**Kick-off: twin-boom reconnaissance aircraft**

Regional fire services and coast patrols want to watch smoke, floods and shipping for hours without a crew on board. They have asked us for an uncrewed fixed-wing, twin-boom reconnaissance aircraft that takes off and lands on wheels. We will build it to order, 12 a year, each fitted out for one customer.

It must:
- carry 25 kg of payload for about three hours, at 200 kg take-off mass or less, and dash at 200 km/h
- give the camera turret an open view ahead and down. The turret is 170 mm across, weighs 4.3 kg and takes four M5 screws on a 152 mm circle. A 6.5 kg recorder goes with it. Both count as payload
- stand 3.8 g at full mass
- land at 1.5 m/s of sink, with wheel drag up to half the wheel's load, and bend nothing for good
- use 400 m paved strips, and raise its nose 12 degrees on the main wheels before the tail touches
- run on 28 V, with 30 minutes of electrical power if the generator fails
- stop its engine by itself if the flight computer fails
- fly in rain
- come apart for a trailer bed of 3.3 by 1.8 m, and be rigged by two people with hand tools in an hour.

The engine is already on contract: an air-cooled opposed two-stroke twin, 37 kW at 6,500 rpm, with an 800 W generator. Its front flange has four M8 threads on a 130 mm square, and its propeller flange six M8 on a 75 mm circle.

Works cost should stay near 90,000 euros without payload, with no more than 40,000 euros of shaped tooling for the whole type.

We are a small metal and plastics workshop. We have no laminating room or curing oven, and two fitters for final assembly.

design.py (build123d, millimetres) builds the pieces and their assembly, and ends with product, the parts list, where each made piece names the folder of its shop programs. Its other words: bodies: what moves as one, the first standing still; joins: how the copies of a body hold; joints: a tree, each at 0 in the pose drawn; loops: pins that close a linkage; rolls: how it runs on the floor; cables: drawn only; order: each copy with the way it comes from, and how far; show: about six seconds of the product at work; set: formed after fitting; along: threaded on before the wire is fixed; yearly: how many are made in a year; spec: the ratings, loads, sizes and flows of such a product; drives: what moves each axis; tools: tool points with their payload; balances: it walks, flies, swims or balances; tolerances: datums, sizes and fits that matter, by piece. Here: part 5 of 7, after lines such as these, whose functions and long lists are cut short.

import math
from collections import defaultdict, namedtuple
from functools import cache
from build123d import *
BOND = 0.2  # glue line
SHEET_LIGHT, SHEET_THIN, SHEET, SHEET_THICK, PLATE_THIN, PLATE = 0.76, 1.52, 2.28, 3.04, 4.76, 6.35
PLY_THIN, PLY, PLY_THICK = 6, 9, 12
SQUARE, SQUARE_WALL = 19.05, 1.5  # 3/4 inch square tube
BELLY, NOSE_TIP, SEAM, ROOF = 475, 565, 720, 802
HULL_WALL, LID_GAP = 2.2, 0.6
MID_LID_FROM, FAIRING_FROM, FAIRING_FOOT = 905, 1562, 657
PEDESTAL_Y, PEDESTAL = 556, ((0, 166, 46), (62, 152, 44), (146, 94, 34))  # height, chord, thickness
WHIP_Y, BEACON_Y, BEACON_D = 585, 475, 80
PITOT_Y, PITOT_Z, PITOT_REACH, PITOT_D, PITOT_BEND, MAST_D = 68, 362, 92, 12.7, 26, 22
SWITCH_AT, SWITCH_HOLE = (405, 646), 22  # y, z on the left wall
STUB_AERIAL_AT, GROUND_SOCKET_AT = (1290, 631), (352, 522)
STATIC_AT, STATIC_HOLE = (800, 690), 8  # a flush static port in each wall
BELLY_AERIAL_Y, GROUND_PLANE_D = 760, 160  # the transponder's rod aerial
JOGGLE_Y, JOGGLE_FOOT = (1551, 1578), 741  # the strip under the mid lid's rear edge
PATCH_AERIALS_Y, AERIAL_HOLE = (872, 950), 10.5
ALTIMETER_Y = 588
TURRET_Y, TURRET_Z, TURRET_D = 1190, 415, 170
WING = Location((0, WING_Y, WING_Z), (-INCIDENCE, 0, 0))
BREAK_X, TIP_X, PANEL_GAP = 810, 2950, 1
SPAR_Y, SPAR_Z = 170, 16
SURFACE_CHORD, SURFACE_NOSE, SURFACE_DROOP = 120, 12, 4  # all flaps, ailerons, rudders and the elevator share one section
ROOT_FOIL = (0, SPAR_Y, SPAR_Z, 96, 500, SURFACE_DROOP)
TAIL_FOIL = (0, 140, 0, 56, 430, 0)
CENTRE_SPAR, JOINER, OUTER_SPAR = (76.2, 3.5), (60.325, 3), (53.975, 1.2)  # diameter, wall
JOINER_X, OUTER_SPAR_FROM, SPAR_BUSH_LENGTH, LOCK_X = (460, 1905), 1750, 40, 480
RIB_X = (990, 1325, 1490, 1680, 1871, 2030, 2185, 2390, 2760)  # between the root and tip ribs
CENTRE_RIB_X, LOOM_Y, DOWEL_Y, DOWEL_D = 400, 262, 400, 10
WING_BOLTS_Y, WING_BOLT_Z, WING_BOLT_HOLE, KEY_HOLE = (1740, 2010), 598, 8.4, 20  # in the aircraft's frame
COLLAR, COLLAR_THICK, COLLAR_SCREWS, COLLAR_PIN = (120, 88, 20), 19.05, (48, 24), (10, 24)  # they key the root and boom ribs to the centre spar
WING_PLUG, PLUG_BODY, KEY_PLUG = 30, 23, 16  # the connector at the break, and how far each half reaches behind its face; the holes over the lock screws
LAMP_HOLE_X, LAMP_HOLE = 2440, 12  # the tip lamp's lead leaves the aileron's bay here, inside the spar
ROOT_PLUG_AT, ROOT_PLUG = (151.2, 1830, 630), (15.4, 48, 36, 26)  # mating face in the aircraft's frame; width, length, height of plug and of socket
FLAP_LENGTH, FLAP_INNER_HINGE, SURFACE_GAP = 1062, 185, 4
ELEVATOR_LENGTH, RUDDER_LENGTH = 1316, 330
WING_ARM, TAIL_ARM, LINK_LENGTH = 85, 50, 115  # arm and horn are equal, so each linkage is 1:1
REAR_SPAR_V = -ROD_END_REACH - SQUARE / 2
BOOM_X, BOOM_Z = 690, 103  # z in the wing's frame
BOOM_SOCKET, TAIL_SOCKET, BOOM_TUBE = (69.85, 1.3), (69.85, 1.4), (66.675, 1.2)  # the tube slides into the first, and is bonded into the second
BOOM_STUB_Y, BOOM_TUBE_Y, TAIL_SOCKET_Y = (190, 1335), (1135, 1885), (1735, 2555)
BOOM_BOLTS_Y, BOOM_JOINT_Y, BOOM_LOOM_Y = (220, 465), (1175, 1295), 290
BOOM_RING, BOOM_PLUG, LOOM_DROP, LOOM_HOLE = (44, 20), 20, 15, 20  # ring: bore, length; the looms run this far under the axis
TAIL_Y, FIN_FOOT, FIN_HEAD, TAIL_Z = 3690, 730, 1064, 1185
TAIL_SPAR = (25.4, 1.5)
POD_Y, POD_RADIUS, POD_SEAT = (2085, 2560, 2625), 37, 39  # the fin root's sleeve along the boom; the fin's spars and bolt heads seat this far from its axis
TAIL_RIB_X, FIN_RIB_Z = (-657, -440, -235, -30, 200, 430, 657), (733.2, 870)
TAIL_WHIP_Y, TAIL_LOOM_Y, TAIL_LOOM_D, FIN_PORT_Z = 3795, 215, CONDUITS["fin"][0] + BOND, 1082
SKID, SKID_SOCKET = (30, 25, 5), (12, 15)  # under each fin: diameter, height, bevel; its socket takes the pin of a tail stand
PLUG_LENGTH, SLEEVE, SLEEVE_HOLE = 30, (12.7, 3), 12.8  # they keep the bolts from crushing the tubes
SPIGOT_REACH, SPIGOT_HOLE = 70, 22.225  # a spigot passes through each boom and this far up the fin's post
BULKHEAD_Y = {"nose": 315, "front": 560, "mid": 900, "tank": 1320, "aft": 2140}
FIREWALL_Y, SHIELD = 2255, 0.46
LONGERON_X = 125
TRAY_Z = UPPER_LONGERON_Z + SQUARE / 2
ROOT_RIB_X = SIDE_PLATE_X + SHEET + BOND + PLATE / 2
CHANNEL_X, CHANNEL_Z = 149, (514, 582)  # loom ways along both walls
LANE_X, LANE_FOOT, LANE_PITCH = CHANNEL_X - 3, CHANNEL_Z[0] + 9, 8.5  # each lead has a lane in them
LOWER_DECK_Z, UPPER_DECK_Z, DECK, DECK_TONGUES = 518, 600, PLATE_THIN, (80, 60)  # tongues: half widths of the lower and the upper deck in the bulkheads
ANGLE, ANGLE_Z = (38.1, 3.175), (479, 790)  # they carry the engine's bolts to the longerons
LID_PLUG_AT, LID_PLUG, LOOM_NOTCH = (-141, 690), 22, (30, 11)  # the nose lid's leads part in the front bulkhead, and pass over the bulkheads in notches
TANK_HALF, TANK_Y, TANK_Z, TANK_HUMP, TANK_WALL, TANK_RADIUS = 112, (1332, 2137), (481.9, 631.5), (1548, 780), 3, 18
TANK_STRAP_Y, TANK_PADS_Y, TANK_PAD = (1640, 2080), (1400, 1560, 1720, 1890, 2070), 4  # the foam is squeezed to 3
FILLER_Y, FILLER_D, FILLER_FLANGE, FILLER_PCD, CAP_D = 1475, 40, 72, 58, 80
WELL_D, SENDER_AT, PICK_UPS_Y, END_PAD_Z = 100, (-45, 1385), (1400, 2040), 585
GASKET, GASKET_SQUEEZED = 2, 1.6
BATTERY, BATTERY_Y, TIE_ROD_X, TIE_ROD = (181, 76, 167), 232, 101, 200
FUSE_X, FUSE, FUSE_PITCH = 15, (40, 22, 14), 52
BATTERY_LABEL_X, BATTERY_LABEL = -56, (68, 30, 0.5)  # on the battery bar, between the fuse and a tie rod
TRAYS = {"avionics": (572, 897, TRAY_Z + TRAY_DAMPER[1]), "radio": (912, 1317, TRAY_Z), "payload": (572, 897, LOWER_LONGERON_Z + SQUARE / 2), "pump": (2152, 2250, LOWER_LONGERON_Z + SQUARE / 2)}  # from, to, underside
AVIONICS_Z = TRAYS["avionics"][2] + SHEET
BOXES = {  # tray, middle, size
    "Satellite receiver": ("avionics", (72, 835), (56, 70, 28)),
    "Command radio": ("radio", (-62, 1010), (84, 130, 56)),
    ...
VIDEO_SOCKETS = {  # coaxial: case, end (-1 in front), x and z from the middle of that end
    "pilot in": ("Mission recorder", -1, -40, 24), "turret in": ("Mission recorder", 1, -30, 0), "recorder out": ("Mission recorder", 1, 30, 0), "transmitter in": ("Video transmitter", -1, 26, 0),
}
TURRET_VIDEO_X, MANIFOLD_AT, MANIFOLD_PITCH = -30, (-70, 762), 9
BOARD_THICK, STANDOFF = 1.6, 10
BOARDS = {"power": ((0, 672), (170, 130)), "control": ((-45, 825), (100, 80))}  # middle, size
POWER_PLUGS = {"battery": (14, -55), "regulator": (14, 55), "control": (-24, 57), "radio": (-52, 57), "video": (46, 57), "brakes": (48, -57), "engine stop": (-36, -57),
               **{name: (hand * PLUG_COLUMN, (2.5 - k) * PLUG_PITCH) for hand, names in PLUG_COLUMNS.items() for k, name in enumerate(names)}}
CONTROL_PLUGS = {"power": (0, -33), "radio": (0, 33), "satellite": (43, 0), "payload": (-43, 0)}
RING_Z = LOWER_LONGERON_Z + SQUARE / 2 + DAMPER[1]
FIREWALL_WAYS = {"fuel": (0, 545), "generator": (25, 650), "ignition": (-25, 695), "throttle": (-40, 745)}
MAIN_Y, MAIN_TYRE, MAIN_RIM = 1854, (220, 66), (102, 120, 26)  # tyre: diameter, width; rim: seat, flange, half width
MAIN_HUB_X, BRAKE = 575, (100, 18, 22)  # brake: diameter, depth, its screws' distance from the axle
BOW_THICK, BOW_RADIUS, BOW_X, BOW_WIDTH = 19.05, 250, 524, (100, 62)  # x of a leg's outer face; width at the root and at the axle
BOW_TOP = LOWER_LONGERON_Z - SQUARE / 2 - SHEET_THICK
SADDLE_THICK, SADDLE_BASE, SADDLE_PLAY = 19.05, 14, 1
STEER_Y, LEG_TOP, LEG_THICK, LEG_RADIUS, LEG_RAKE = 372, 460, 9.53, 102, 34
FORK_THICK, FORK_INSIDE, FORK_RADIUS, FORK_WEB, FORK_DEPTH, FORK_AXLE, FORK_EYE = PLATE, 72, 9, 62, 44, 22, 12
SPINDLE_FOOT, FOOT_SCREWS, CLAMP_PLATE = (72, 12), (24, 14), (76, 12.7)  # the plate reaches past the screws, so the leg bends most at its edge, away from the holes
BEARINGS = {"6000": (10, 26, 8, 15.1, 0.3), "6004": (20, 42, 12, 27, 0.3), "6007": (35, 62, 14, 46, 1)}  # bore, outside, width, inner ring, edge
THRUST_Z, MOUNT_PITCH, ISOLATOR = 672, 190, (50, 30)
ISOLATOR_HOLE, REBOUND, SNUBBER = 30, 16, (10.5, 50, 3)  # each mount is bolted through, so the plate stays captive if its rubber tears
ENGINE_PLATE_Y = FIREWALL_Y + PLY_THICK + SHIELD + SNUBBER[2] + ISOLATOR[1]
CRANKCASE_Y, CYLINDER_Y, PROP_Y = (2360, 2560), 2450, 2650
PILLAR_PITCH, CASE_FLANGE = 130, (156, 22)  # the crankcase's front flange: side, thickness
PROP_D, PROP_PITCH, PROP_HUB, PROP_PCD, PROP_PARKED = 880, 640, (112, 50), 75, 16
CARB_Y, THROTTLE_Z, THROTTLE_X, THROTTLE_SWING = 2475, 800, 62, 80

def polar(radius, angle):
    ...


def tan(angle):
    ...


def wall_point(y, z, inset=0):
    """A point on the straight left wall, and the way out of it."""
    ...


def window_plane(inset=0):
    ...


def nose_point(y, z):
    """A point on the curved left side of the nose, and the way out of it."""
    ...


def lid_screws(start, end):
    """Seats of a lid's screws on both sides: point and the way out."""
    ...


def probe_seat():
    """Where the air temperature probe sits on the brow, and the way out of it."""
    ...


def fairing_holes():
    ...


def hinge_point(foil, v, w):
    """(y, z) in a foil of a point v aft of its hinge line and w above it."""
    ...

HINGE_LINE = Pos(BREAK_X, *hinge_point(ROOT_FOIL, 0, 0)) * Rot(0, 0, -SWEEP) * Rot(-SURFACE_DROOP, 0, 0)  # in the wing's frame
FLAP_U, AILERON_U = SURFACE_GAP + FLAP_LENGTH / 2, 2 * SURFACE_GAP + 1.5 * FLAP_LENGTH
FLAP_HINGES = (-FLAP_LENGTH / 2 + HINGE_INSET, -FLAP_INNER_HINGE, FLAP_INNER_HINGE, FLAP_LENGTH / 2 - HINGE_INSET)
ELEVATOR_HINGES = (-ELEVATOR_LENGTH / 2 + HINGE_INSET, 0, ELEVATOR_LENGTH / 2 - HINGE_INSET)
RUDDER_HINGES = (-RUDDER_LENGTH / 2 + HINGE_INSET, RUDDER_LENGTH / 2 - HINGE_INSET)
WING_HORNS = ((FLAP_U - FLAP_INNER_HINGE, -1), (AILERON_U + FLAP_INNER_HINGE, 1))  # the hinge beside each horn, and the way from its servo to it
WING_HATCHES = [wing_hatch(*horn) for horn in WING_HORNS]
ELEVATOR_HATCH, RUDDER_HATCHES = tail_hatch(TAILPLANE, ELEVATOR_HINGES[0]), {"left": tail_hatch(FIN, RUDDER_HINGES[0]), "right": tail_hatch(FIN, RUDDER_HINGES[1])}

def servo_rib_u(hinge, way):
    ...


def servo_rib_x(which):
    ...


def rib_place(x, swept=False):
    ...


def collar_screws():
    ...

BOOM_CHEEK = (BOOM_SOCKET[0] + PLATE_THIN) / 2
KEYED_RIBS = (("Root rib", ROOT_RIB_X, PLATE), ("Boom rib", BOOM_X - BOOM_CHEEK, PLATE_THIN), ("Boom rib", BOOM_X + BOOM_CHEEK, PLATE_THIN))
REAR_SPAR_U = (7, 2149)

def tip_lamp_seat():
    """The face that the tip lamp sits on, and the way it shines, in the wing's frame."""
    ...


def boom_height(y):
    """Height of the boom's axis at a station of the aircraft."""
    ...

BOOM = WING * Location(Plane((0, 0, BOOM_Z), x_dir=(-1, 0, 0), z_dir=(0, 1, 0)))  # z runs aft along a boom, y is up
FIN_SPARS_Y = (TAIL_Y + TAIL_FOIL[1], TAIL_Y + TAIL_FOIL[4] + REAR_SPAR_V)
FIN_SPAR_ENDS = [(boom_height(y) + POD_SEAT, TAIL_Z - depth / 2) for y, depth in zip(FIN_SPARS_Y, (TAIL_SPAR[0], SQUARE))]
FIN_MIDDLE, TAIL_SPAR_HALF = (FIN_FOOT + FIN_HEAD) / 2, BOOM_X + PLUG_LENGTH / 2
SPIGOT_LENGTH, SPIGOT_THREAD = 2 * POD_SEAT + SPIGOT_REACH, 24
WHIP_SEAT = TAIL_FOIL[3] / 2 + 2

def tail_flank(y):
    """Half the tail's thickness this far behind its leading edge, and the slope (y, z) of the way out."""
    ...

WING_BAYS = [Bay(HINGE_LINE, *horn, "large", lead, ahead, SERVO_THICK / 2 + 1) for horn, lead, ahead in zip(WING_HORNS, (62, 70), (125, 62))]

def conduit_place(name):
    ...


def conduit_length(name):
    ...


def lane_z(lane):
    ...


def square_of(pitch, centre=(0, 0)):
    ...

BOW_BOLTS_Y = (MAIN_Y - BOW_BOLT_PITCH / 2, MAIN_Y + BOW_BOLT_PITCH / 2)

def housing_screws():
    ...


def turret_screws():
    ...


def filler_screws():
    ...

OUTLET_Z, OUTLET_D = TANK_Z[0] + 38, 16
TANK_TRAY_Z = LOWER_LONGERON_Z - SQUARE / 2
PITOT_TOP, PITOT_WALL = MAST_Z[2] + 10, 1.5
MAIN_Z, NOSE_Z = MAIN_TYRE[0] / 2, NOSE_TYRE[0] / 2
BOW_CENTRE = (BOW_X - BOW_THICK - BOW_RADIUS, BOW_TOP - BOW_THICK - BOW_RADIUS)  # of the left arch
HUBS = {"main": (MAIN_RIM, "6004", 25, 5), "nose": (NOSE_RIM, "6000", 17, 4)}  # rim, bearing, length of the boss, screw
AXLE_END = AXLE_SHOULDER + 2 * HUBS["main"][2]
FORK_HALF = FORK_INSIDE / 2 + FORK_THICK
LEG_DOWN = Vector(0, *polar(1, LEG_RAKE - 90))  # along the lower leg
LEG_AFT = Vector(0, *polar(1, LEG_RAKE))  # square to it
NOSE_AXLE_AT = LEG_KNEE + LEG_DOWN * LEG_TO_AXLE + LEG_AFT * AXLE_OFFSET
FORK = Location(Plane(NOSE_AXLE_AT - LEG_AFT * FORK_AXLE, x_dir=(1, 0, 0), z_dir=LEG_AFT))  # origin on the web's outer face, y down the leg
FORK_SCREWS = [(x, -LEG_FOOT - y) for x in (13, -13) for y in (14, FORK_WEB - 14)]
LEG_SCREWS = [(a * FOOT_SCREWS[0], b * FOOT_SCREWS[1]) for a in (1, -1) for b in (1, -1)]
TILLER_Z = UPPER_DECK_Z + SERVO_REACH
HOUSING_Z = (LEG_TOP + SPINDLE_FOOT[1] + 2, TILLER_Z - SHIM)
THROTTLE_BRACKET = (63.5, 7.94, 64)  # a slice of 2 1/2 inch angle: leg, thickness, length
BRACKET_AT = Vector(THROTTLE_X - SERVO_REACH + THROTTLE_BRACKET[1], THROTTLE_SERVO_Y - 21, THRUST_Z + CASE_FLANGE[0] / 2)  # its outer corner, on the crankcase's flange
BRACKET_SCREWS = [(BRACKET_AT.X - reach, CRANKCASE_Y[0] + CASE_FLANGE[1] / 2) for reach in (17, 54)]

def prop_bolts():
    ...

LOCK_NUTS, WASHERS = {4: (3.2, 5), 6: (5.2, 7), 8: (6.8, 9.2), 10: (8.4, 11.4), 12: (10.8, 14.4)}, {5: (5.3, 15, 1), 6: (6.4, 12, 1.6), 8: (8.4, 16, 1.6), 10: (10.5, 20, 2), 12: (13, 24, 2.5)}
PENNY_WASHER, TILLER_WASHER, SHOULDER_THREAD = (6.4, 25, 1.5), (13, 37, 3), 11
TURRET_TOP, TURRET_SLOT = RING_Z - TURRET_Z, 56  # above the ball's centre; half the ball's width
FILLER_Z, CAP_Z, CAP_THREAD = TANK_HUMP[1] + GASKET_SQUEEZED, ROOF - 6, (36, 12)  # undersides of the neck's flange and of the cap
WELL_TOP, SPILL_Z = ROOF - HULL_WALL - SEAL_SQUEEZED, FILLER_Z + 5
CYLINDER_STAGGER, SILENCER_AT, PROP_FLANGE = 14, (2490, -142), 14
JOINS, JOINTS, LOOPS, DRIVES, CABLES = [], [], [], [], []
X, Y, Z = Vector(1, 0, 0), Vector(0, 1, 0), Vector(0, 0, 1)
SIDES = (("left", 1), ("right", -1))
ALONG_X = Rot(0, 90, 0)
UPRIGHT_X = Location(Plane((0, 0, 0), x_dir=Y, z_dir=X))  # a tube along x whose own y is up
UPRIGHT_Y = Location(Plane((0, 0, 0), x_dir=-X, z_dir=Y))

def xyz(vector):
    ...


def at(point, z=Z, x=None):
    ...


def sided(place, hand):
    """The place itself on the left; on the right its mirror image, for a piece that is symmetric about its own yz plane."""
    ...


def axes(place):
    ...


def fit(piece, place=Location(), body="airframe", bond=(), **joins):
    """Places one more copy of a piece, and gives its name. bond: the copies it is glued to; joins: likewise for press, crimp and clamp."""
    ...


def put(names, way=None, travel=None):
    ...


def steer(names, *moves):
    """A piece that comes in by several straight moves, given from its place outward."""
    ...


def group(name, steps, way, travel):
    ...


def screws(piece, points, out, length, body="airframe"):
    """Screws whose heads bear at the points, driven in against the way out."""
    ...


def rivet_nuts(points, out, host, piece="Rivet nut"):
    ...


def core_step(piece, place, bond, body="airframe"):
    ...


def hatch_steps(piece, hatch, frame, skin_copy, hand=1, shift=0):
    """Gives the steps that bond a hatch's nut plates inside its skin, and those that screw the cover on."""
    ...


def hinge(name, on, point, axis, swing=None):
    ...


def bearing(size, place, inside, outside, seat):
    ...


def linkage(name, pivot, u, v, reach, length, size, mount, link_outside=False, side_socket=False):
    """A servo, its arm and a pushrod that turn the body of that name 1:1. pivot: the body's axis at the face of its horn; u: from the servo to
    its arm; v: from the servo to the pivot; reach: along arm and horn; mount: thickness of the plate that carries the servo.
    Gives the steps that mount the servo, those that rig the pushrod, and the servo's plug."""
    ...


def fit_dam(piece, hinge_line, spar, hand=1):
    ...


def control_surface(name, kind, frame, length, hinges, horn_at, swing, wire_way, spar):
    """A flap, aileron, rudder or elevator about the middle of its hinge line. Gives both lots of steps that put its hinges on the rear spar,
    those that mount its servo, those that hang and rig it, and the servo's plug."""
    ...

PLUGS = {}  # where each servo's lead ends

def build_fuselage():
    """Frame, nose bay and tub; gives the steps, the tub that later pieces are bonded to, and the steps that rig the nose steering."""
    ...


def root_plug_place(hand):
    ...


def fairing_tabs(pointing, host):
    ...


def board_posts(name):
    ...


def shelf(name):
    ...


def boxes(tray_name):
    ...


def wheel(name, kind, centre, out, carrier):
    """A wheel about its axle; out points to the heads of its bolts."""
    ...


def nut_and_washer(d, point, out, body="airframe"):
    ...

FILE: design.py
def build_main_gear():
    steps = put(fit("Main bow", Pos(0, MAIN_Y, 0)))
    for side, hand in SIDES:
        out = X * hand
        seat = Vector(hand * BOW_X, MAIN_Y, MAIN_Z)
        steps += put(fit("Main axle", at(seat, out)), out, 45) + nut_and_washer(12, seat - out * BOW_THICK, -out)
        steps += put(fit("Brake magnet", at(seat, out, Y.cross(out))), out, 100) + screws("Brake screw, thread lock", [seat - out * BOW_THICK + Y * s * BRAKE[2] for s in (1, -1)], -out, 25)
        steps += group(f"{side} wheel", wheel(f"{side} wheel", "main", Vector(hand * MAIN_HUB_X, MAIN_Y, MAIN_Z), out, "airframe"), out, 100) + nut_and_washer(12, seat + out * AXLE_END, out)
    under = BOW_TOP - BOW_THICK - SADDLE_BASE
    pads, saddles = ([fit(piece, Pos(hand * LONGERON_X, MAIN_Y, z)) for _, hand in SIDES] for piece, z in (("Bow pad", BOW_TOP), ("Bow saddle", under)))
    spots = [(hand * LONGERON_X, y) for _, hand in SIDES for y in BOW_BOLTS_Y]
    return put(pads, -Z, 20) + group("main gear", steps, -Z, 40) + put(saddles, -Z, 30) + screws("Bow bolt, thread lock", [(x, y, under) for x, y in spots], -Z, 50)


def build_nose_gear(rig_steps):
    leg_body, axis, width = "nose steering", Pos(0, STEER_Y, 0), BEARINGS["6007"][2]
    housing = fit("Steering housing", axis)
    steps = put(housing) + put(bearing("6007", axis * Pos(0, 0, HOUSING_Z[0]), leg_body, "airframe", housing), -Z, 20)
    steps += put(fit("Steering spacer", axis * Pos(0, 0, HOUSING_Z[0] + width), leg_body), Z, 130) + put(bearing("6007", axis * Pos(0, 0, HOUSING_Z[1] - width), leg_body, "airframe", housing), Z, 20)
    steps = group("steering head", steps, Z, 200) + screws("Housing screw, thread lock", [(x, STEER_Y + y, HOUSING_Z[1]) for x, y in housing_screws()], Z, 10)
    steps += put(fit("Steering spindle", axis, leg_body), -Z, 180) + put(fit("Shim ring", axis * Pos(0, 0, HOUSING_Z[1]), leg_body), Z, 35)
    steps += put(fit("Tiller", axis * Pos(0, 0, TILLER_Z) * Rot(0, 0, -90), leg_body), Z, 35) + put(fit("Penny washer M12", axis * Pos(0, 0, TILLER_Z + PLATE_THIN), leg_body), Z, 24)
    steps += put(fit("Lock nut M12", axis * Pos(0, 0, TILLER_Z + PLATE_THIN + TILLER_WASHER[2]), leg_body), Z, 24) + rig_steps
    hinge(leg_body, "airframe", axis.position + Z * HOUSING_Z[0], Z, (-30, 30))

    leg = put(fit("Nose leg", body=leg_body)) + put(fit("Nose fork", FORK, leg_body), -LEG_AFT, 50)
    leg += screws("Fork screw, thread lock", [(FORK * Pos(x, y, 0)).position for x, y in FORK_SCREWS], -LEG_AFT, 25, leg_body)
    leg += put([fit("Lock nut M6", FORK * Pos(x, y, FORK_THICK + LEG_THICK), leg_body) for x, y in FORK_SCREWS], LEG_AFT, 14)
    spacers = [fit("Fork spacer", at(NOSE_AXLE_AT + X * hand * HUBS["nose"][2], X * hand), leg_body) for _, hand in SIDES]
    wheel_steps = wheel("nose wheel", "nose", NOSE_AXLE_AT, X, leg_body) + put(spacers[0], X, 20) + put(spacers[1], -X, 20)
    leg += group("nose wheel", wheel_steps, LEG_DOWN, 110) + screws("Nose axle bolt", [NOSE_AXLE_AT + X * FORK_HALF], X, 100, leg_body)
    leg += put(fit("Lock nut M10", at(NOSE_AXLE_AT - X * FORK_HALF, -X), leg_body), -X, 24)
    under = LEG_TOP - LEG_THICK - CLAMP_PLATE[1]
    steps += group("nose leg", leg, -Z, 30) + put(fit("Leg clamp plate", axis * Pos(0, 0, under), leg_body), -Z, 20)
    return steps + screws("Leg screw, thread lock", [(x, STEER_Y + y, under) for x, y in LEG_SCREWS], -Z, 35, leg_body)


def build_power_plant():
    centre, shield = Pos(0, 0, THRUST_Z), FIREWALL_Y + PLY_THICK + SHIELD
    mounts = square_of(MOUNT_PITCH, (0, THRUST_Z))

    crank = at((0, PROP_Y, THRUST_Z), Y, (polar(1, PROP_PARKED)[0], 0, -polar(1, PROP_PARKED)[1]))
    idle = Vector(0, *polar(1, 90 - THROTTLE_SWING / 2))
    pivot = Vector(THROTTLE_X, CARB_Y, THROTTLE_Z)
    engine = [fit("Engine crankcase", centre), fit("Engine crankshaft", crank, "propeller"), fit("Generator", at((0, CRANKCASE_Y[0] - 46, THRUST_Z), Y)), fit("Silencer", centre), fit("Carburettor", centre),
              fit("Throttle lever", at(pivot, X, idle.cross(X)), "throttle"), fit("Air filter", centre), *[fit("Engine cylinder", at((hand * 70, CYLINDER_Y + hand * CYLINDER_STAGGER, THRUST_Z), X * hand, Y)) for _, hand in SIDES]]
    hinge("propeller", "airframe", crank.position, Y)
    hinge("throttle", "airframe", pivot, X, (0, THROTTLE_SWING))
    DRIVES.append({"joint": "propeller", "by": engine[:2], "rated": 55, "peak": 60, "speed": 39000, "brake": False})

    servo_steps, rig_steps, PLUGS["throttle"] = linkage("throttle", pivot, X, Y, idle, TAIL_ARM, "small", THROTTLE_BRACKET[1], link_outside=True)
    steps = put(engine) + put(fit("Throttle bracket", Pos(BRACKET_AT) * UPRIGHT_Y), -Y, 70)
    steps += screws("Bracket screw, thread lock", [(x, y, BRACKET_AT.Z + THROTTLE_BRACKET[1]) for x, y in BRACKET_SCREWS], Z, 20) + servo_steps
    pillars = square_of(PILLAR_PITCH, (0, THRUST_Z))
    steps += put([fit("Engine pillar", at((x, ENGINE_PLATE_Y + PLATE, z), Y)) for x, z in pillars], -Y, 20) + put(fit("Engine plate"), -Y, 40)
    steps += screws("Engine bolt, thread lock", [(x, ENGINE_PLATE_Y, z) for x, z in pillars], -Y, 80) + rig_steps
    steps += put([fit("Engine isolator", at((x, shield + SNUBBER[2], z), Y)) for x, z in mounts], -Y, 30)
    steps = put([fit("Snubbing washer", at((x, shield, z), Y)) for x, z in mounts], Y, 20) + group("engine", steps, Y, 60)
    rear = ENGINE_PLATE_Y + PLATE + REBOUND
    steps += put([fit("Isolator rebound half", at((x, ENGINE_PLATE_Y + PLATE, z), Y)) for x, z in mounts], Y, 22)
    for x, z in mounts:
        steps += steer([fit("Snubbing washer", at((x, rear, z), Y))], Y * 4, X * math.copysign(220, x))
    steps += screws("Mount bolt", [(x, rear + SNUBBER[2], z) for x, z in mounts], Y, 90)
    for x, z in mounts:
        steps += nut_and_washer(10, (x, FIREWALL_Y - ANGLE[1], z), -Y)

    propeller = put(fit("Propeller", crank, "propeller"), Y, 50) + put(fit("Crush plate", crank * Pos(0, 0, PROP_HUB[1]), "propeller"), Y, 40)
    return steps, propeller + screws("Propeller bolt, wire locked", [(crank * Pos(x, y, PROP_HUB[1] + PLATE)).position for x, y in prop_bolts()], Y, 70, "propeller")


BOARD_Z = AVIONICS_Z + STANDOFF


def build_equipment(tub):
    """Tank, turret, batteries, boards and radios."""
    pads, tank = [fit("Tank pad", Pos(0, y, TANK_TRAY_Z + SHEET_THIN), bond=["Tank tray-1"]) for y in TANK_PADS_Y], fit("Fuel tank")
    spots, outlet = [Vector(x, FILLER_Y + y, TANK_HUMP[1]) for x, y in filler_screws()], at((0, TANK_Y[1], OUTLET_Z), Y)
    steps = put(pads, Z, 40)
    for y, way, frame in ((BULKHEAD_Y["tank"] + PLY, Y, "Tank bulkhead-1"), (BULKHEAD_Y["aft"], -Y, "Aft bulkhead-1")):
        steps += put(fit("Tank pad", at((0, y, END_PAD_Z), way, X), bond=[frame]), way, 20)
    steps += put(tank, Z, 330)
    for piece, y in zip(("Front pick-up", "Rear pick-up"), PICK_UPS_Y):
        steps += steer([fit(piece, Pos(0, y, TANK_Z[0] + TANK_WALL), rests=[tank])], Z * 3, Y * (FILLER_Y - y), Z * 330)
    sender = Pos(*SENDER_AT, TANK_HUMP[1])
    bush = fit("Outlet bush", sender, press=[tank])
    steps += put(bush, Z, 20) + put(fit("Level sender", sender, press=[bush]), Z, 310)
    steps += rivet_nuts(spots, Z, tank, "Sealed rivet nut") + put(fit("Filler gasket", Pos(0, FILLER_Y, TANK_HUMP[1])), Z, 20)
    steps += put(fit("Filler neck", Pos(0, FILLER_Y, FILLER_Z)), Z, 30) + screws("Filler screw, thread lock", [p + Z * (GASKET_SQUEEZED + 3) for p in spots], Z, 16) + put(fit("Filler cap", Pos(0, FILLER_Y, CAP_Z)), Z, 30)
    steps += put(fit("Well seal", Pos(0, FILLER_Y, WELL_TOP), bond=["Filler neck-1"]), Z, 30)
    bush = fit("Outlet bush", outlet, press=[tank])
    steps += put(bush, Y, 20) + put(fit("Tank outlet", outlet, press=[bush]), Y, 30)
    for y in TANK_STRAP_Y:
        strap = fit("Tank strap", Pos(0, y, TRAY_Z))
        steps += put(fit("Tank pad", Pos(0, y, TRAY_Z - TANK_PAD), bond=[strap]), Z, 30) + put(strap, Z, 30) + screws("Tray screw, thread lock", [(hand * LONGERON_X, y, TRAY_Z + SHEET_THICK) for _, hand in SIDES], Z, 12)
    plane = fit("Ground plane", Pos(0, BELLY_AERIAL_Y, BELLY + HULL_WALL + BOND / 2), bond=[tub])
    steps += put(plane, Z, 340) + put(fit("Transponder aerial", at((0, BELLY_AERIAL_Y, BELLY), -Z)), -Z, 30)
    steps += put(fit("Aerial nut", Pos(0, BELLY_AERIAL_Y, BELLY + HULL_WALL + BOND / 2 + SHEET_LIGHT)), Z, 40) + boxes("pump") + boxes("payload")

    turret = Pos(0, TURRET_Y, TURRET_Z)
    base, yoke, ball = fit("Turret base", turret), fit("Turret yoke", turret, "turret pan"), fit("Turret ball", turret, "turret tilt")
    steps += put([base, yoke, ball, fit("Day camera window", turret, "turret tilt"), fit("Thermal camera window", turret, "turret tilt")], -Z, 140)
    steps += screws("Turret screw, thread lock", [(x, TURRET_Y + y, RING_Z + SHEET_THICK) for x, y in turret_screws()], Z, 10)
    hinge("turret pan", "airframe", turret.position + Z * TURRET_TOP, Z)
    hinge("turret tilt", "turret pan", turret.position, X, (-10, 100))
    DRIVES.append({"joint": "turret pan", "by": [base, yoke], "rated": 1, "peak": 2, "speed": 60, "brake": False})
    DRIVES.append({"joint": "turret tilt", "by": [yoke, ball], "rated": 0.5, "peak": 1, "speed": 60, "brake": False})

    floor = LOWER_DECK_Z + DECK
    top = floor + BATTERY[2]
    steps += put(fit("Battery tape", Pos(0, BATTERY_Y, floor), bond=["Battery frame-1"]), Z, 240)
    for s in (1, -1):
        steps += put(fit("Battery", Pos(0, BATTERY_Y + s * BATTERY[1] / 2, floor) * Rot(0, 0, 90 - 90 * s)), Z, 240)
    steps += put(fit("Battery bar", Pos(0, BATTERY_Y, top)), Z, 30)
    steps += put([fit("Lock nut M6", Pos(hand * TIE_ROD_X, BATTERY_Y, top + PLATE_THIN)) for _, hand in SIDES], Z, 20)
    steps += put(fit("Battery label", Pos(BATTERY_LABEL_X, BATTERY_Y, top + PLATE_THIN), bond=["Battery bar-1"]), Z, 20)
    steps += put(fit("Battery fuse", Pos(FUSE_X, BATTERY_Y, top + PLATE_THIN)), Z, 30)
    steps += screws("Fuse screw, thread lock", [(FUSE_X + s * FUSE_PITCH / 2, BATTERY_Y, top + PLATE_THIN + 3.5) for s in (1, -1)], Z, 8)

    steps += shelf("avionics") + shelf("radio") + boxes("avionics") + boxes("radio")
    for name, piece in (("power", "Power board"), ("control", "Flight control board")):
        steps += put(fit(piece, Pos(*BOARDS[name][0], BOARD_Z)), Z, 40) + screws("Board screw, thread lock", [p + Z * (STANDOFF + BOARD_THICK) for p in board_posts(name)], Z, 6)

    steps += put(fit("Static manifold", Pos(*MANIFOLD_AT, AVIONICS_Z), bond=["Avionics tray-1"]), Z, 30)
    steps += put(fit("Lid plug", at((LID_PLUG_AT[0], BULKHEAD_Y["front"], LID_PLUG_AT[1]), Y), bond=["Front bulkhead-1"]), -Y, 35)
    for _, hand in SIDES:
        port = sided(at(*wall_point(*STATIC_AT), Y), hand)
        steps += put(fit("Static port", port, bond=[tub]), axes(port)[2], 20)

    point, out = wall_point(*SWITCH_AT)
    steps += put(fit("Master switch", at(point, out, out.cross(Vector(0, *polar(1, 125))))), out, 45) + put(fit("Panel nut", at(point - out * HULL_WALL, -out)), -out, 36)
    point, out = nose_point(*GROUND_SOCKET_AT)
    steps += put(fit("Ground power socket", at(point, out)), out, 45) + put(fit("Panel nut", at(point - out * (HULL_WALL + 0.1), -out)), -out, 32)
    point, out = wall_point(*STUB_AERIAL_AT)
    steps += put(fit("Backup aerial", at(point, out)), out, 20) + steer([fit("Aerial nut", at(point - out * HULL_WALL, -out))], -out * 12, Z * 300)
    steps += put(fit("Radar altimeter", at((0, ALTIMETER_Y, BELLY), -Z), bond=[tub]), -Z, 20)
    collar = fit("Mast collar", Pos(0, PITOT_Y, 0), bond=[tub])
    mast = fit("Pitot mast", Pos(0, PITOT_Y, 0), bond=[collar])
    probe = fit("Pitot tube", Pos(0, PITOT_Y, 0), bond=[mast])
    return steps + put(collar, Z, 120) + put(mast, -Z, 45) + put(probe, -Z, 150) + put(fit("Pitot nipple", Pos(0, PITOT_Y, PITOT_TOP), bond=[probe]), Z, 20)

def build_centre_wing(tub):
    _, v, w = axes(WING)
    spar = fit("Centre spar", WING * Pos(-BREAK_X, SPAR_Y, SPAR_Z) * UPRIGHT_X)
    rear = fit("Centre rear spar", WING * Pos(-BREAK_X, *hinge_point(ROOT_FOIL, REAR_SPAR_V, 0)) * Rot(-SURFACE_DROOP, 0, 0) * ALONG_X)
    stations = (KEYED_RIBS[0], ("Centre rib", CENTRE_RIB_X, 0), *KEYED_RIBS[1:], ("Centre end rib", BREAK_X - PLY / 2, 0))
    steps, ribs, boxed, sleeves = put(spar), [], [], []
    for side, hand in SIDES:
        out = X * hand
        for x in (LOCK_X - SPAR_BUSH_LENGTH / 2, BREAK_X - SPAR_BUSH_LENGTH):
            steps += put(fit("Spar bush", sided(WING * Pos(x, SPAR_Y, SPAR_Z) * UPRIGHT_X, hand), bond=[spar]), out, BREAK_X - x + 5)
        root, middle, inner, outer, end = hosts = [fit(piece, WING * Pos(hand * x, 0, 0), bond=[spar, rear]) for piece, x, _ in stations]
        slide = [keyed_rib(rib, spar, hand, x, thick) if thick else put(rib, out, BREAK_X - x + 10) for rib, (_, x, thick) in zip(hosts, stations)]
        box, sleeve = fit(f"{side.capitalize()} root plug box", WING, bond=[root]), fit("Lock screw sleeve", WING * Pos(hand * LOCK_X, 0, 0), bond=[spar])
        pipe = fit("Centre conduit", sided(WING * conduit_place("centre"), hand), bond=[box, middle, inner])
        steps += slide[0] + put(box, out, 40) + slide[1] + slide[2] + put(pipe, out, conduit_length("centre") + 10) + put(sleeve, w, 20) + slide[3]
        steps += put(fit("Rib grommet", WING * at((hand * (KEYED_RIBS[2][1] - PLATE_THIN / 2), LOOM_Y, SPAR_Z), out), bond=[outer]), out, 20) + slide[4]
        steps += put(fit("Wing socket", WING * at((hand * BREAK_X, LOOM_Y, SPAR_Z), out), bond=[end]), out, 30)
        ribs, boxed, sleeves = ribs + hosts, boxed + [box], sleeves + [sleeve]
    lower = fit("Centre lower skin", WING, bond=ribs + boxed)
    upper = fit("Centre upper skin", WING, bond=[lower, *ribs, *sleeves])
    steps += put(rear, X, 2 * BREAK_X + 10) + put(lower, -w, 130) + put(upper, w, 130) + core_step("Centre foam core", WING, [lower, upper, spar, rear])
    steps += put([fit("Root plug", root_plug_place(hand), bond=[rib]) for (_, hand), rib in zip(SIDES, ("Root rib-1", "Root rib-2"))], -Z, 45)

    for side, hand in SIDES:
        boom = Pos(hand * BOOM_X, 0, 0) * BOOM
        stub = fit("Boom stub", boom * Pos(0, 0, BOOM_STUB_Y[0]))
        sleeves = [fit("Boom bolt sleeve", WING * Pos(hand * BOOM_X - BOOM_SOCKET[0] / 2, y, BOOM_Z) * ALONG_X, bond=[stub]) for y in BOOM_BOLTS_Y]
        grommet = fit("Boom grommet", WING * at((hand * BOOM_X, BOOM_LOOM_Y, BOOM_Z - BOOM_SOCKET[0] / 2 + PLATE_THIN), -Z), bond=[stub])
        face = BOOM_TUBE_Y[0] - PANEL_GAP
        disc = fit("Boom socket disc", boom * Pos(0, 0, face - PLY), bond=[stub])
        socket = group(f"{side} boom socket", put(disc) + put(fit("Boom socket", boom * Pos(0, -LOOM_DROP, face), bond=[disc]), v, 30), v, BOOM_STUB_Y[1] - face + 30)
        steps += group(f"{side} boom stub", put(stub) + put(sleeves, X, 80) + put(grommet, -w, 20) + socket, w, 70) + cross_bolts(hand, BOOM_BOLTS_Y, BOOM_CHEEK + PLATE_THIN / 2, "Boom bolt", under_head=True)
        steps += put(fit("Boom fairing", WING * Pos(hand * BOOM_X, 0, 0), bond=[upper]), w, 150)
    former = fit("Fairing former", bond=[upper])
    steps += put(former, Z, 30) + fairing_tabs(1, former)
    steps = group("centre wing", steps, Z, 200)
    for side, hand in SIDES:
        steps += screws("Wing bolt, thread lock", [(hand * (ROOT_RIB_X + PLATE / 2), y, WING_BOLT_Z) for y in WING_BOLTS_Y], X * hand, 35)
        seats = [sided(at(*wall_point(y, WING_BOLT_Z), Y), hand) for y in WING_BOLTS_Y]
        steps += put([fit("Blanking plug", seat, press=[tub]) for seat in seats], axes(seats[0])[2], 12)
    fairing = fit("Wing fairing")
    strip = fit("Joggle strip", bond=[fairing])
    joggle = group("joggle", put(strip) + put(fit("Lid seal", Pos(0, JOGGLE_Y[0] + 1, 0), bond=[strip]), Z, 70), -Y, 30)
    return steps + group("wing fairing", put(fairing) + joggle, Z, 150) + screws("Lid screw, nylon patch", [(x, y, ROOF) for (x, y, _), *_ in fairing_holes()], Z, 12)


def keyed_rib(rib, spar, hand, x, thick):
    """A rib with the collar inboard of it; collar and spar are reamed together for the two pins."""
    out, aft = X * hand, axes(WING)[1]
    place = WING * Pos(hand * (x - (thick + COLLAR_THICK) / 2), SPAR_Y, SPAR_Z)
    collar = fit("Spar collar", place, bond=[spar, rib])
    heads = [(WING * Pos(hand * (x + thick / 2), SPAR_Y + y, SPAR_Z + z)).position for y, z in collar_screws()]
    steps = group(rib.lower(), put(rib) + put(collar, -out, 30) + screws("Collar screw, thread lock", heads, out, 20), out, BREAK_X - x + 40)
    for way in (1, -1):
        steps += put(fit("Collar pin", at(place.position + aft * way * (COLLAR[0] / 2 - COLLAR_PIN[1] - 2.5), aft * way), press=[collar]), aft * way, 32)
    return steps


def cross_bolts(hand, stations, half, piece, under_head=False):
    """Fitted bolts through a boom, heads outboard, in holes that are reamed with the boom in line; the larger washer keeps the nut off the end of the shoulder."""
    out, thick, middles = X * hand, WASHERS[8][2], [(WING * Pos(hand * BOOM_X, y, BOOM_Z)).position for y in stations]
    way = out if under_head else -out
    washers = put([fit("Washer M8", at(p + way * half, way)) for p in middles], way, 20)
    bolts = screws(piece, [p + out * (half + thick * under_head) for p in middles], out, 95)
    nuts = [step for p in middles for step in nut_and_washer(6, p - out * (half + thick * (not under_head)), -out)]
    return (washers + bolts if under_head else bolts + washers) + nuts


def build_outer_wing(side, hand):
    title, out, up = side.capitalize(), X * hand, axes(WING)[2]
    line = sided(WING * HINGE_LINE, hand)
    joiner = fit("Joiner spar", sided(WING * Pos(JOINER_X[0], SPAR_Y, SPAR_Z) * UPRIGHT_X, hand))
    outer = fit("Outer spar", sided(WING * Pos(OUTER_SPAR_FROM, SPAR_Y, SPAR_Z) * UPRIGHT_X, hand) * Rot(0, 0, 90 - 90 * hand), bond=[joiner])
    rear = fit("Rear spar", sided(WING * HINGE_LINE * Pos(REAR_SPAR_U[0], REAR_SPAR_V, 0) * ALONG_X, hand))
    strip, nut_steps, bracket_steps, hang_steps = fit_dam("Wing dam", line, rear, hand), [], [], []
    stations = [(BREAK_X + PANEL_GAP + PLY / 2, "Panel root rib", []), *[(x, f"Wing rib {k + 1}", []) for k, x in enumerate(RIB_X)], (TIP_X - PLY_THIN / 2, "Tip rib", [])]
    for k, (name, middle, swing) in enumerate((("flap", FLAP_U, (0, 30)), ("aileron", AILERON_U, (-20, 20)))):
        nuts, brackets, servo, hang, PLUGS[f"{side} {name}"] = control_surface(f"{side} {name}", "Flap", line * Pos(hand * middle, 0, 0), FLAP_LENGTH, FLAP_HINGES, hand * WING_HORNS[k][1] * FLAP_INNER_HINGE, swing, hand, rear)
        nut_steps, bracket_steps, hang_steps = nut_steps + nuts, bracket_steps + brackets, hang_steps + hang
        stations.append((servo_rib_x(k), f"{name.capitalize()} servo rib", servo))

    ring = fit("Lock ring", sided(WING * Pos(JOINER_X[0], SPAR_Y, SPAR_Z) * UPRIGHT_X, hand), bond=[joiner])
    steps, ribs, boxed, passed = put(joiner) + put(ring, -out, 50) + put(outer, out, 170), [], [], 0
    bays = iter(zip(("flap", "aileron"), ("inner", "outer"), WING_BAYS))
    for x, piece, servo in sorted(stations, key=lambda station: station[0]):
        ribs.append(fit(piece, sided(WING * rib_place(x, swept=bool(servo)), hand), bond=[joiner if x < JOINER_X[1] else outer, rear]))
        if not servo:
            steps += put(ribs[-1], out, TIP_X - x + 10)
            continue
        name, way_in, bay = next(bays)  # the conduit that leads to a servo's bay goes in ahead of its rib
        place, to_arm = sided(WING * conduit_place(way_in), hand), axes(line)[0] * hand * bay.way
        pipe = fit(f"{way_in.capitalize()} conduit", place, bond=ribs[passed:-1] + boxed[:1])
        servo_box, arm_box = (fit(f"{title} {name} {part} box", WING, bond=ribs[-1:] + [pipe] * (side_of * bay.way < 0)) for part, side_of in (("servo", -1), ("arm", 1)))
        steps += put(pipe, axes(place)[2], conduit_length(way_in) + 10)
        steps += group(f"{side} {piece.lower()}", put(ribs[-1]) + servo + put(servo_box, -to_arm, 130) + put(arm_box, to_arm, 30), out, TIP_X - x + 200)
        boxed, passed = boxed + [servo_box, arm_box], len(ribs)
    grommet = fit("Spar grommet", WING * at((hand * LAMP_HOLE_X, SPAR_Y + OUTER_SPAR[0] / 2 - SHEET, SPAR_Z), Y), bond=[outer])
    steps += steer([grommet], axes(WING)[1] * 10, -up * 60)
    steps += put(fit("Wing dowel", WING * at((hand * (BREAK_X - 20), DOWEL_Y, SPAR_Z - 3), out), bond=ribs[:1]), -out, 45)
    steps += put(fit("Wing plug", WING * at((hand * (BREAK_X + PANEL_GAP), LOOM_Y, SPAR_Z), out), bond=ribs[:1]), -out, 30)
    lower = fit(f"{title} lower skin", WING, bond=[strip, *ribs, *boxed])
    upper = fit(f"{title} upper skin", WING, bond=[lower, strip, *ribs])
    plates, covers = zip(*(hatch_steps(f"{title} {name} hatch", hatch, WING, lower, hand) for name, hatch in zip(("flap", "aileron"), WING_HATCHES)))
    steps += group(f"{side} rear spar", put(rear) + nut_steps + put(strip, axes(line)[1], 10) + bracket_steps, axes(line)[1], 40)
    steps += group(f"{side} lower skin", put(lower) + sum(plates, []), -up, 110) + put(upper, up, 80)
    steps += core_step(f"{title} wing foam core", WING, [lower, upper, joiner, outer, rear]) + sum(covers, []) + hang_steps

    tip = fit(f"{title} wing tip", WING, bond=[lower, upper])
    point, shine = tip_lamp_seat()
    lamp = sided(WING * at(point + shine * 14, shine), hand)
    PLUGS[f"{side} lamp"] = lamp * Pos(0, 0, -20)
    steps += put(tip, out, 30) + put(fit(f"{title} tip lamp", lamp, bond=[tip]), axes(lamp)[2], 30)
    lock, crest = ((WING * Pos(hand * LOCK_X, SPAR_Y, SPAR_Z + d / 2)).position for d in (CENTRE_SPAR[0], ROOT_FOIL[3]))
    steps = group(f"{side} wing", steps, out, BREAK_X - JOINER_X[0] + 20) + screws("Wing lock screw, thread lock", [lock], up, 30)
    return steps + put(fit("Small blanking plug", at(crest, up), press=["Centre upper skin-1"]), up, 12)


FIN_TOP_RIB_Z = FIN_MIDDLE + servo_rib_u(RUDDER_HINGES[1], 1)
FIN_PLUG_Z = FIN_TOP_RIB_Z - PLY / 2


def build_boom(side, hand):
    """A boom with its fin and rudder."""
    boom, x = Pos(hand * BOOM_X, 0, 0) * BOOM, hand * BOOM_X
    aft = axes(boom)[2]
    fin = at((x, TAIL_Y, FIN_MIDDLE), X * hand, -Z * hand)
    socket = fit("Tail socket", boom * Pos(0, 0, TAIL_SOCKET_Y[0]))
    root = fit("Fin root", Pos(x, TAIL_Y, 0), bond=[socket])
    pipe = fit("Boom tube", boom * Pos(0, 0, BOOM_TUBE_Y[0]), bond=[socket])
    rings = [fit("Boom ring", boom * Pos(0, 0, y - BOOM_RING[1] / 2), bond=[pipe]) for y in BOOM_JOINT_Y]
    disc = fit("Boom plug disc", boom * Pos(0, 0, BOOM_TUBE_Y[0]), bond=[pipe])
    steps = put(socket) + put(pipe, -aft, 170) + put(rings, -aft, 190) + put(disc, -aft, 20) + put(fit("Boom plug", boom * Pos(0, -LOOM_DROP, BOOM_TUBE_Y[0]), bond=[disc]), -aft, 30)
    loom = TAIL_Y + TAIL_LOOM_Y
    steps += put(root, aft, 490) + put(fit("Boom grommet", Pos(x, loom, boom_height(loom) + POD_RADIUS + 0.7 - PLATE_THIN), bond=[root]), Z, 40)
    feet = [Vector(x, y, boom_height(y) - POD_SEAT) for y in FIN_SPARS_Y]
    spigot, sleeve = (fit(piece, Pos(foot), bond=[socket, root]) for piece, foot in zip(("Fin spigot", "Fin bolt sleeve"), feet))
    steps += put([spigot, sleeve], -Z, SPIGOT_LENGTH + 6)

    spars = [fit(piece, Pos(x, y, low), bond=hosts) for piece, y, (low, _), hosts in zip(("Fin post", "Fin rear spar"), FIN_SPARS_Y, FIN_SPAR_ENDS, ([root, spigot], [root]))]
    spar_steps = [put(fit(plug, Pos(x, y, high - PLUG_LENGTH), bond=[spar]), Z, 35) for plug, spar, y, (_, high) in zip(("Post plug", "Spar plug"), spars, FIN_SPARS_Y, FIN_SPAR_ENDS)]
    spar_steps[1] += put(fit("Spar plug", Pos(x, FIN_SPARS_Y[1], FIN_SPAR_ENDS[1][0]), bond=spars[1:]), -Z, 35)
    nuts, brackets, servo, hang, PLUGS[f"{side} rudder"] = control_surface(f"{side} rudder", "Rudder", fin * Pos(0, TAIL_FOIL[4], 0), RUDDER_LENGTH, RUDDER_HINGES, hand * RUDDER_HINGES[0], (-25, 25), -hand, spars[1])
    heights = (*FIN_RIB_Z, FIN_TOP_RIB_Z)
    ribs = [fit("Tail rib" if z in FIN_RIB_Z else "Tail servo rib", fin * Pos(hand * (FIN_MIDDLE - z), 0, 0), bond=spars) for z in heights]
    downward, strip = fin * Rot(0, 90 - 90 * hand, 0), fit_dam("Fin dam", fin * Pos(0, TAIL_FOIL[4], 0), spars[1])
    pipe = fit("Fin conduit", downward * conduit_place("fin"), bond=ribs[:2])
    box = fit("Rudder servo box", downward, bond=[ribs[2], pipe])
    frame = put(spars[0]) + spar_steps[0] + put(ribs[:2], Z, 460) + put(pipe, Z, 170) + group(f"{side} rudder servo", put(ribs[2]) + servo + put(box, -Z, 100), Z, 300)
    frame += group(f"{side} fin spar", put(spars[1]) + spar_steps[1] + nuts + put(strip, Y, 10) + brackets, Y, 40)
    outer = fit("Fin outer skin", fin, bond=[box, strip, *ribs])
    inner = fit(f"{side.capitalize()} fin inner skin", fin, bond=[outer, box, strip, *ribs])
    plates, cover = hatch_steps(f"{side.capitalize()} rudder hatch", RUDDER_HATCHES[side], fin, inner)
    frame += put(outer, X * hand, 60) + group(f"{side} fin inner skin", put(inner) + plates, -X * hand, 70)
    frame += core_step(f"{side.capitalize()} fin foam core", fin, [outer, inner, *spars]) + put(fit("Fin head plug", Pos(x, loom, FIN_PLUG_Z), bond=ribs[2:]), Z, 70) + cover + hang
    steps += group(f"{side} fin", frame, Z, SPIGOT_REACH + 30) + put(fit("Tail skid", Pos(feet[1])), -Z, 20)
    steps += screws("Fin bolt, thread lock", [feet[1] - Z * (SKID[1] - SKID_SOCKET[1])], -Z, 100)
    steps += put(fit("Penny washer M6", at(feet[0], -Z)), -Z, 12) + screws("Spigot screw, thread lock", [feet[0] - Z * PENNY_WASHER[2]], -Z, 20)
    return group(f"{side} boom", steps, aft, 220) + cross_bolts(hand, BOOM_JOINT_Y, BOOM_SOCKET[0] / 2, "Boom joint bolt")


def build_tailplane():
    tail = Pos(0, TAIL_Y, TAIL_Z)
    spars = [fit(piece, Pos(-TAIL_SPAR_HALF, y, TAIL_Z) * ALONG_X) for piece, y in zip(("Tailplane spar", "Tailplane rear spar"), FIN_SPARS_Y)]
    nuts, brackets, servo, hang, PLUGS["elevator"] = control_surface("elevator", "Elevator", tail * Pos(0, TAIL_FOIL[4], 0), ELEVATOR_LENGTH, ELEVATOR_HINGES, ELEVATOR_HINGES[0], (-25, 15), 1, spars[1])
    servo_rib_copy = fit("Tail servo rib", tail * Pos(servo_rib_u(ELEVATOR_HINGES[0], -1), 0, 0), bond=spars)
    ribs = [fit("Tail rib", tail * Pos(x, 0, 0), bond=spars) for x in TAIL_RIB_X]
    box, strip = fit("Elevator servo box", tail, bond=[servo_rib_copy]), fit_dam("Tailplane dam", tail * Pos(0, TAIL_FOIL[4], 0), spars[1])
    lower = fit("Tailplane lower skin", tail, bond=[servo_rib_copy, box, strip, *ribs])
    upper = fit("Tailplane upper skin", tail, bond=[lower, servo_rib_copy, box, strip, *ribs])
    plugs = [[step for _, hand in SIDES for step in put(fit(piece, Pos(hand * BOOM_X - PLUG_LENGTH / 2, y, TAIL_Z) * ALONG_X, bond=[spar]), X * hand, 35)]
             for piece, spar, y in zip(("Round end plug", "Square end plug"), spars, FIN_SPARS_Y)]
    steps = put(spars[0]) + plugs[0] + put(ribs[1:], X, 1160) + group("elevator servo", put(servo_rib_copy) + servo + put(box, X, 130), -X, 270) + put(ribs[0], -X, 60)
    plates, cover = hatch_steps("Elevator hatch", ELEVATOR_HATCH, tail, lower, shift=ELEVATOR_HINGES[0] - RUDDER_HINGES[0])
    steps += group("tailplane rear spar", put(spars[1]) + plugs[1] + nuts + put(strip, Y, 10) + brackets, Y, 40) + group("tailplane lower skin", put(lower) + plates, -Z, 70) + put(upper, Z, 60)
    steps += core_step("Tailplane foam core", tail, [lower, upper, *spars]) + cover + hang
    corners = [fit(f"{side.capitalize()} tail corner", tail, bond=[lower, upper]) for side, _ in SIDES]
    steps += put(corners[0], X, 60) + put(corners[1], -X, 60) + put(fit("Tail whip aerial", Pos(BOOM_X, TAIL_WHIP_Y, TAIL_Z + WHIP_SEAT), bond=corners[:1]), Z, 20)
    heads = [(hand * BOOM_X, y, TAIL_Z + depth / 2) for _, hand in SIDES for y, depth in zip(FIN_SPARS_Y, (TAIL_SPAR[0], SQUARE))]
    steps = group("tailplane", steps, Z, 130) + screws("Tailplane bolt, thread lock", heads, Z, 55)
    for (_, hand), corner in zip(SIDES, corners):
        for y in FIN_SPARS_Y:
            half, (aft, off) = tail_flank(y - TAIL_Y)
            steps += put(fit("Small blanking plug", at((hand * BOOM_X, y, TAIL_Z + half), (0, aft, off)), press=[corner]), Z, 12)
        steps += put(fit("Inspection plug", at((hand * (BOOM_X + half), y, FIN_PORT_Z), (hand * off, aft, 0)), press=[corner]), X * hand, 12)
    return steps


CAMERA_AT = window_plane(HULL_WALL + BOND).origin + Y * 8


def build_lids():
    lid = fit("Nose lid")
    mount, pedestal = fit("Camera mount", bond=[lid]), fit("Aerial pedestal", Pos(0, PEDESTAL_Y, ROOF), bond=[lid])
    steps = put(lid) + put(fit("Nose window", Location(window_plane()), bond=[lid]), window_plane().z_dir, 20) + put(mount, Y, 30) + put(fit("Pilot camera", at(CAMERA_AT, Y), bond=[mount]), Y, 45)
    steps += put([fit("Beacon base", Pos(0, BEACON_Y, ROOF), bond=[lid]), fit("Beacon lens", Pos(0, BEACON_Y, ROOF))], Z, 20) + put(pedestal, Z, 20)
    steps += put(fit("Front whip aerial", Pos(0, WHIP_Y, ROOF + PEDESTAL[-1][0]), bond=[pedestal]), Z, 20)
    steps += put(fit("Air temperature probe", at(*probe_seat()) * Pos(0, 0, BOND / 2), bond=[lid]), probe_seat()[1], 20)
    front, rear = (put(fit("Patch aerial", Pos(0, y, ROOF)), Z, 20) + put(fit("Aerial nut", at((0, y, ROOF - HULL_WALL), -Z)), -Z, 20) for y in PATCH_AERIALS_Y)
    steps = group("nose lid", steps + front, Z, 240) + group("mid lid", put(fit("Mid lid")) + rear, Z, 100)
    for point, out in lid_screws(0, FAIRING_FROM):
        steps += screws("Lid screw, nylon patch", [point + out * 0.1], out, 12)
    return steps


ORDER, TUB, STEERING_RIG = build_fuselage()
ENGINE, PROPELLER = build_power_plant()
ORDER += build_main_gear() + build_nose_gear(STEERING_RIG) + build_equipment(TUB) + ENGINE + build_centre_wing(TUB)
for SIDE in SIDES:
    ORDER += build_boom(*SIDE) + build_outer_wing(*SIDE)
ORDER += build_tailplane() + PROPELLER + build_lids()


# ================================================================ cables and hoses
def cable(d, points, finish="black rubber"):
    """A run through corner points, each rounded to a little over three diameters."""
    points = [Vector(p) for p in points]
    legs = [(b - a).normalized() for a, b in zip(points, points[1:])]
    marks = [(points[0], legs[0])]
    for corner, before, after in zip(points[1:], legs, legs[1:]):
        reach = max(3.2 * d * tan(before.get_angle(after) / 2), 4)
        marks += [(corner - before * reach, before), (corner + after * reach, after)]
    CABLES.append({"d": d, "finish": finish, "through": [["airframe", xyz(p), xyz(way)] for p, way in marks + [(points[-1], legs[-1])]]})


def board_plug(board_name, plug, rise=32, aside=0):
    """Out of a plug on a board, and up."""
    (x, y), (a, b) = BOARDS[board_name][0], (POWER_PLUGS if board_name == "power" else CONTROL_PLUGS)[plug]
    return [Vector(x + a, y + b + aside, BOARD_Z + BOARD_THICK + z) for z in (0, rise)]


def into(plug, room=25):
    """Straight into a plug that faces its own -z."""
    return [(plug * Pos(0, 0, -room)).position, plug.position]


def into_box(name, room=20, aside=0):
    tray_name, (x, y), (_, depth, high) = BOXES[name]
    return [Vector(x + aside, y - depth / 2 - 10 - out, TRAYS[tray_name][2] + SHEET + high / 2) for out in (room, 0)]


def into_video(socket, room=20):
    name, end, across_x, up = VIDEO_SOCKETS[socket]
    tray_name, (x, y), (_, depth, high) = BOXES[name]
    return [Vector(x + across_x, y + end * (depth / 2 + 10 + out), TRAYS[tray_name][2] + SHEET + high / 2 + up) for out in (room, 0)]


def into_lid_plug(x, z, room):
    """Into the fixed half, behind the front bulkhead."""
    return [Vector(LID_PLUG_AT[0] + x, BULKHEAD_Y["front"] + PLY + 16 + out, LID_PLUG_AT[1] + z) for out in (room, 0)]


def down_the_wall(start, hand, lane):
    """From above a tray, over its edge and down into one of the wall's lanes."""
    last, z = start[-1], lane_z(lane)
    return [*start, (hand * (CHANNEL_X + 3), last.Y, last.Z), (hand * (CHANNEL_X + 3), last.Y, z), (hand * LANE_X, last.Y + 70, z)], z


def in_wing(hand, *points):
    return [(WING * Pos(hand * x, y, z)).position for x, y, z in points]


def into_wing(d, start, hand, lane, aside, z):
    """Lays a lead to the socket under the wing's root, and gives the run from the plug up into the wing."""
    run, low = down_the_wall(start, hand, lane)
    x, y, face = hand * ROOT_PLUG_AT[0], ROOT_PLUG_AT[1] + aside, ROOT_PLUG_AT[2]
    cable(d, [*run, (hand * LANE_X, y - 70, low), (x, y, low), (x, y, face - ROOT_PLUG[3])])
    return [(x, y, face + ROOT_PLUG[2]), (x, y, in_wing(hand, (0, LOOM_Y + aside, z))[0].Z)]


def into_fin(d, start, hand, lane, aside):
    """Lays a lead through the centre wing to the socket at the boom's joint, and gives the run from the plug to the foot of the fin."""
    y, way = LOOM_Y + 6 + aside / 3, math.copysign(1, aside)
    run = into_wing(d, start, hand, lane, 6 + aside, SPAR_Z + aside)
    run += in_wing(hand, (CENTRE_RIB_X - 60, y, SPAR_Z + aside), (BOOM_X - 30, y, SPAR_Z + aside), (BOOM_X + aside, BOOM_LOOM_Y, SPAR_Z + aside), (BOOM_X + aside, BOOM_LOOM_Y, BOOM_Z - LOOM_DROP))
    ahead, *run_aft = in_wing(hand, *[(BOOM_X + aside, y, BOOM_Z - LOOM_DROP) for y in (BOOM_TUBE_Y[0] - PANEL_GAP - PLUG_BODY, BOOM_TUBE_Y[0] + PLUG_BODY, BOOM_TUBE_Y[1])])
    cable(d, [*run, ahead])
    loom = TAIL_Y + TAIL_LOOM_Y
    return [*run_aft, *[(hand * (BOOM_X + x), y, boom_height(y) - 8) for x, y in ((20 * way, FIN_SPARS_Y[0] - 40), (20 * way, FIN_SPARS_Y[0] + 14), (aside, loom))]], hand * (BOOM_X + aside), loom


def over_the_fin(d, run, x, y):
    """Lays a lead up a fin to the plug in its head, and gives the loop of slack that lets the tailplane be lifted to undo it."""
    cable(d, [*run, (x, y, FIN_PLUG_Z - 14)])
    return [(x, y + aft, FIN_PLUG_Z + up) for aft, up in ((0, PLY + 16), (0, 60), (110, 60), (110, 115), (0, 115))]


def to_pump_bay(start, hand, lane, y):
    run, z = down_the_wall(start, hand, lane)
    return [*run, (hand * LANE_X, y, z)]


def through_firewall(way, start, end):
    x, z = FIREWALL_WAYS[way]
    return [(x, start, z), (x, end, z)]


def down_the_bow(hand, edge):
    """Along the rear (1) or front (-1) edge of one arch of the main bow."""
    points = [(angle, *polar(BOW_RADIUS + BOW_THICK / 2, 90 - angle)) for angle in range(0, 91, 15)]
    return [(hand * (BOW_CENTRE[0] + x), MAIN_Y + edge * (4 + (BOW_WIDTH[0] + (BOW_WIDTH[1] - BOW_WIDTH[0]) * angle / 90) / 2), BOW_CENTRE[1] + z) for angle, x, z in points]
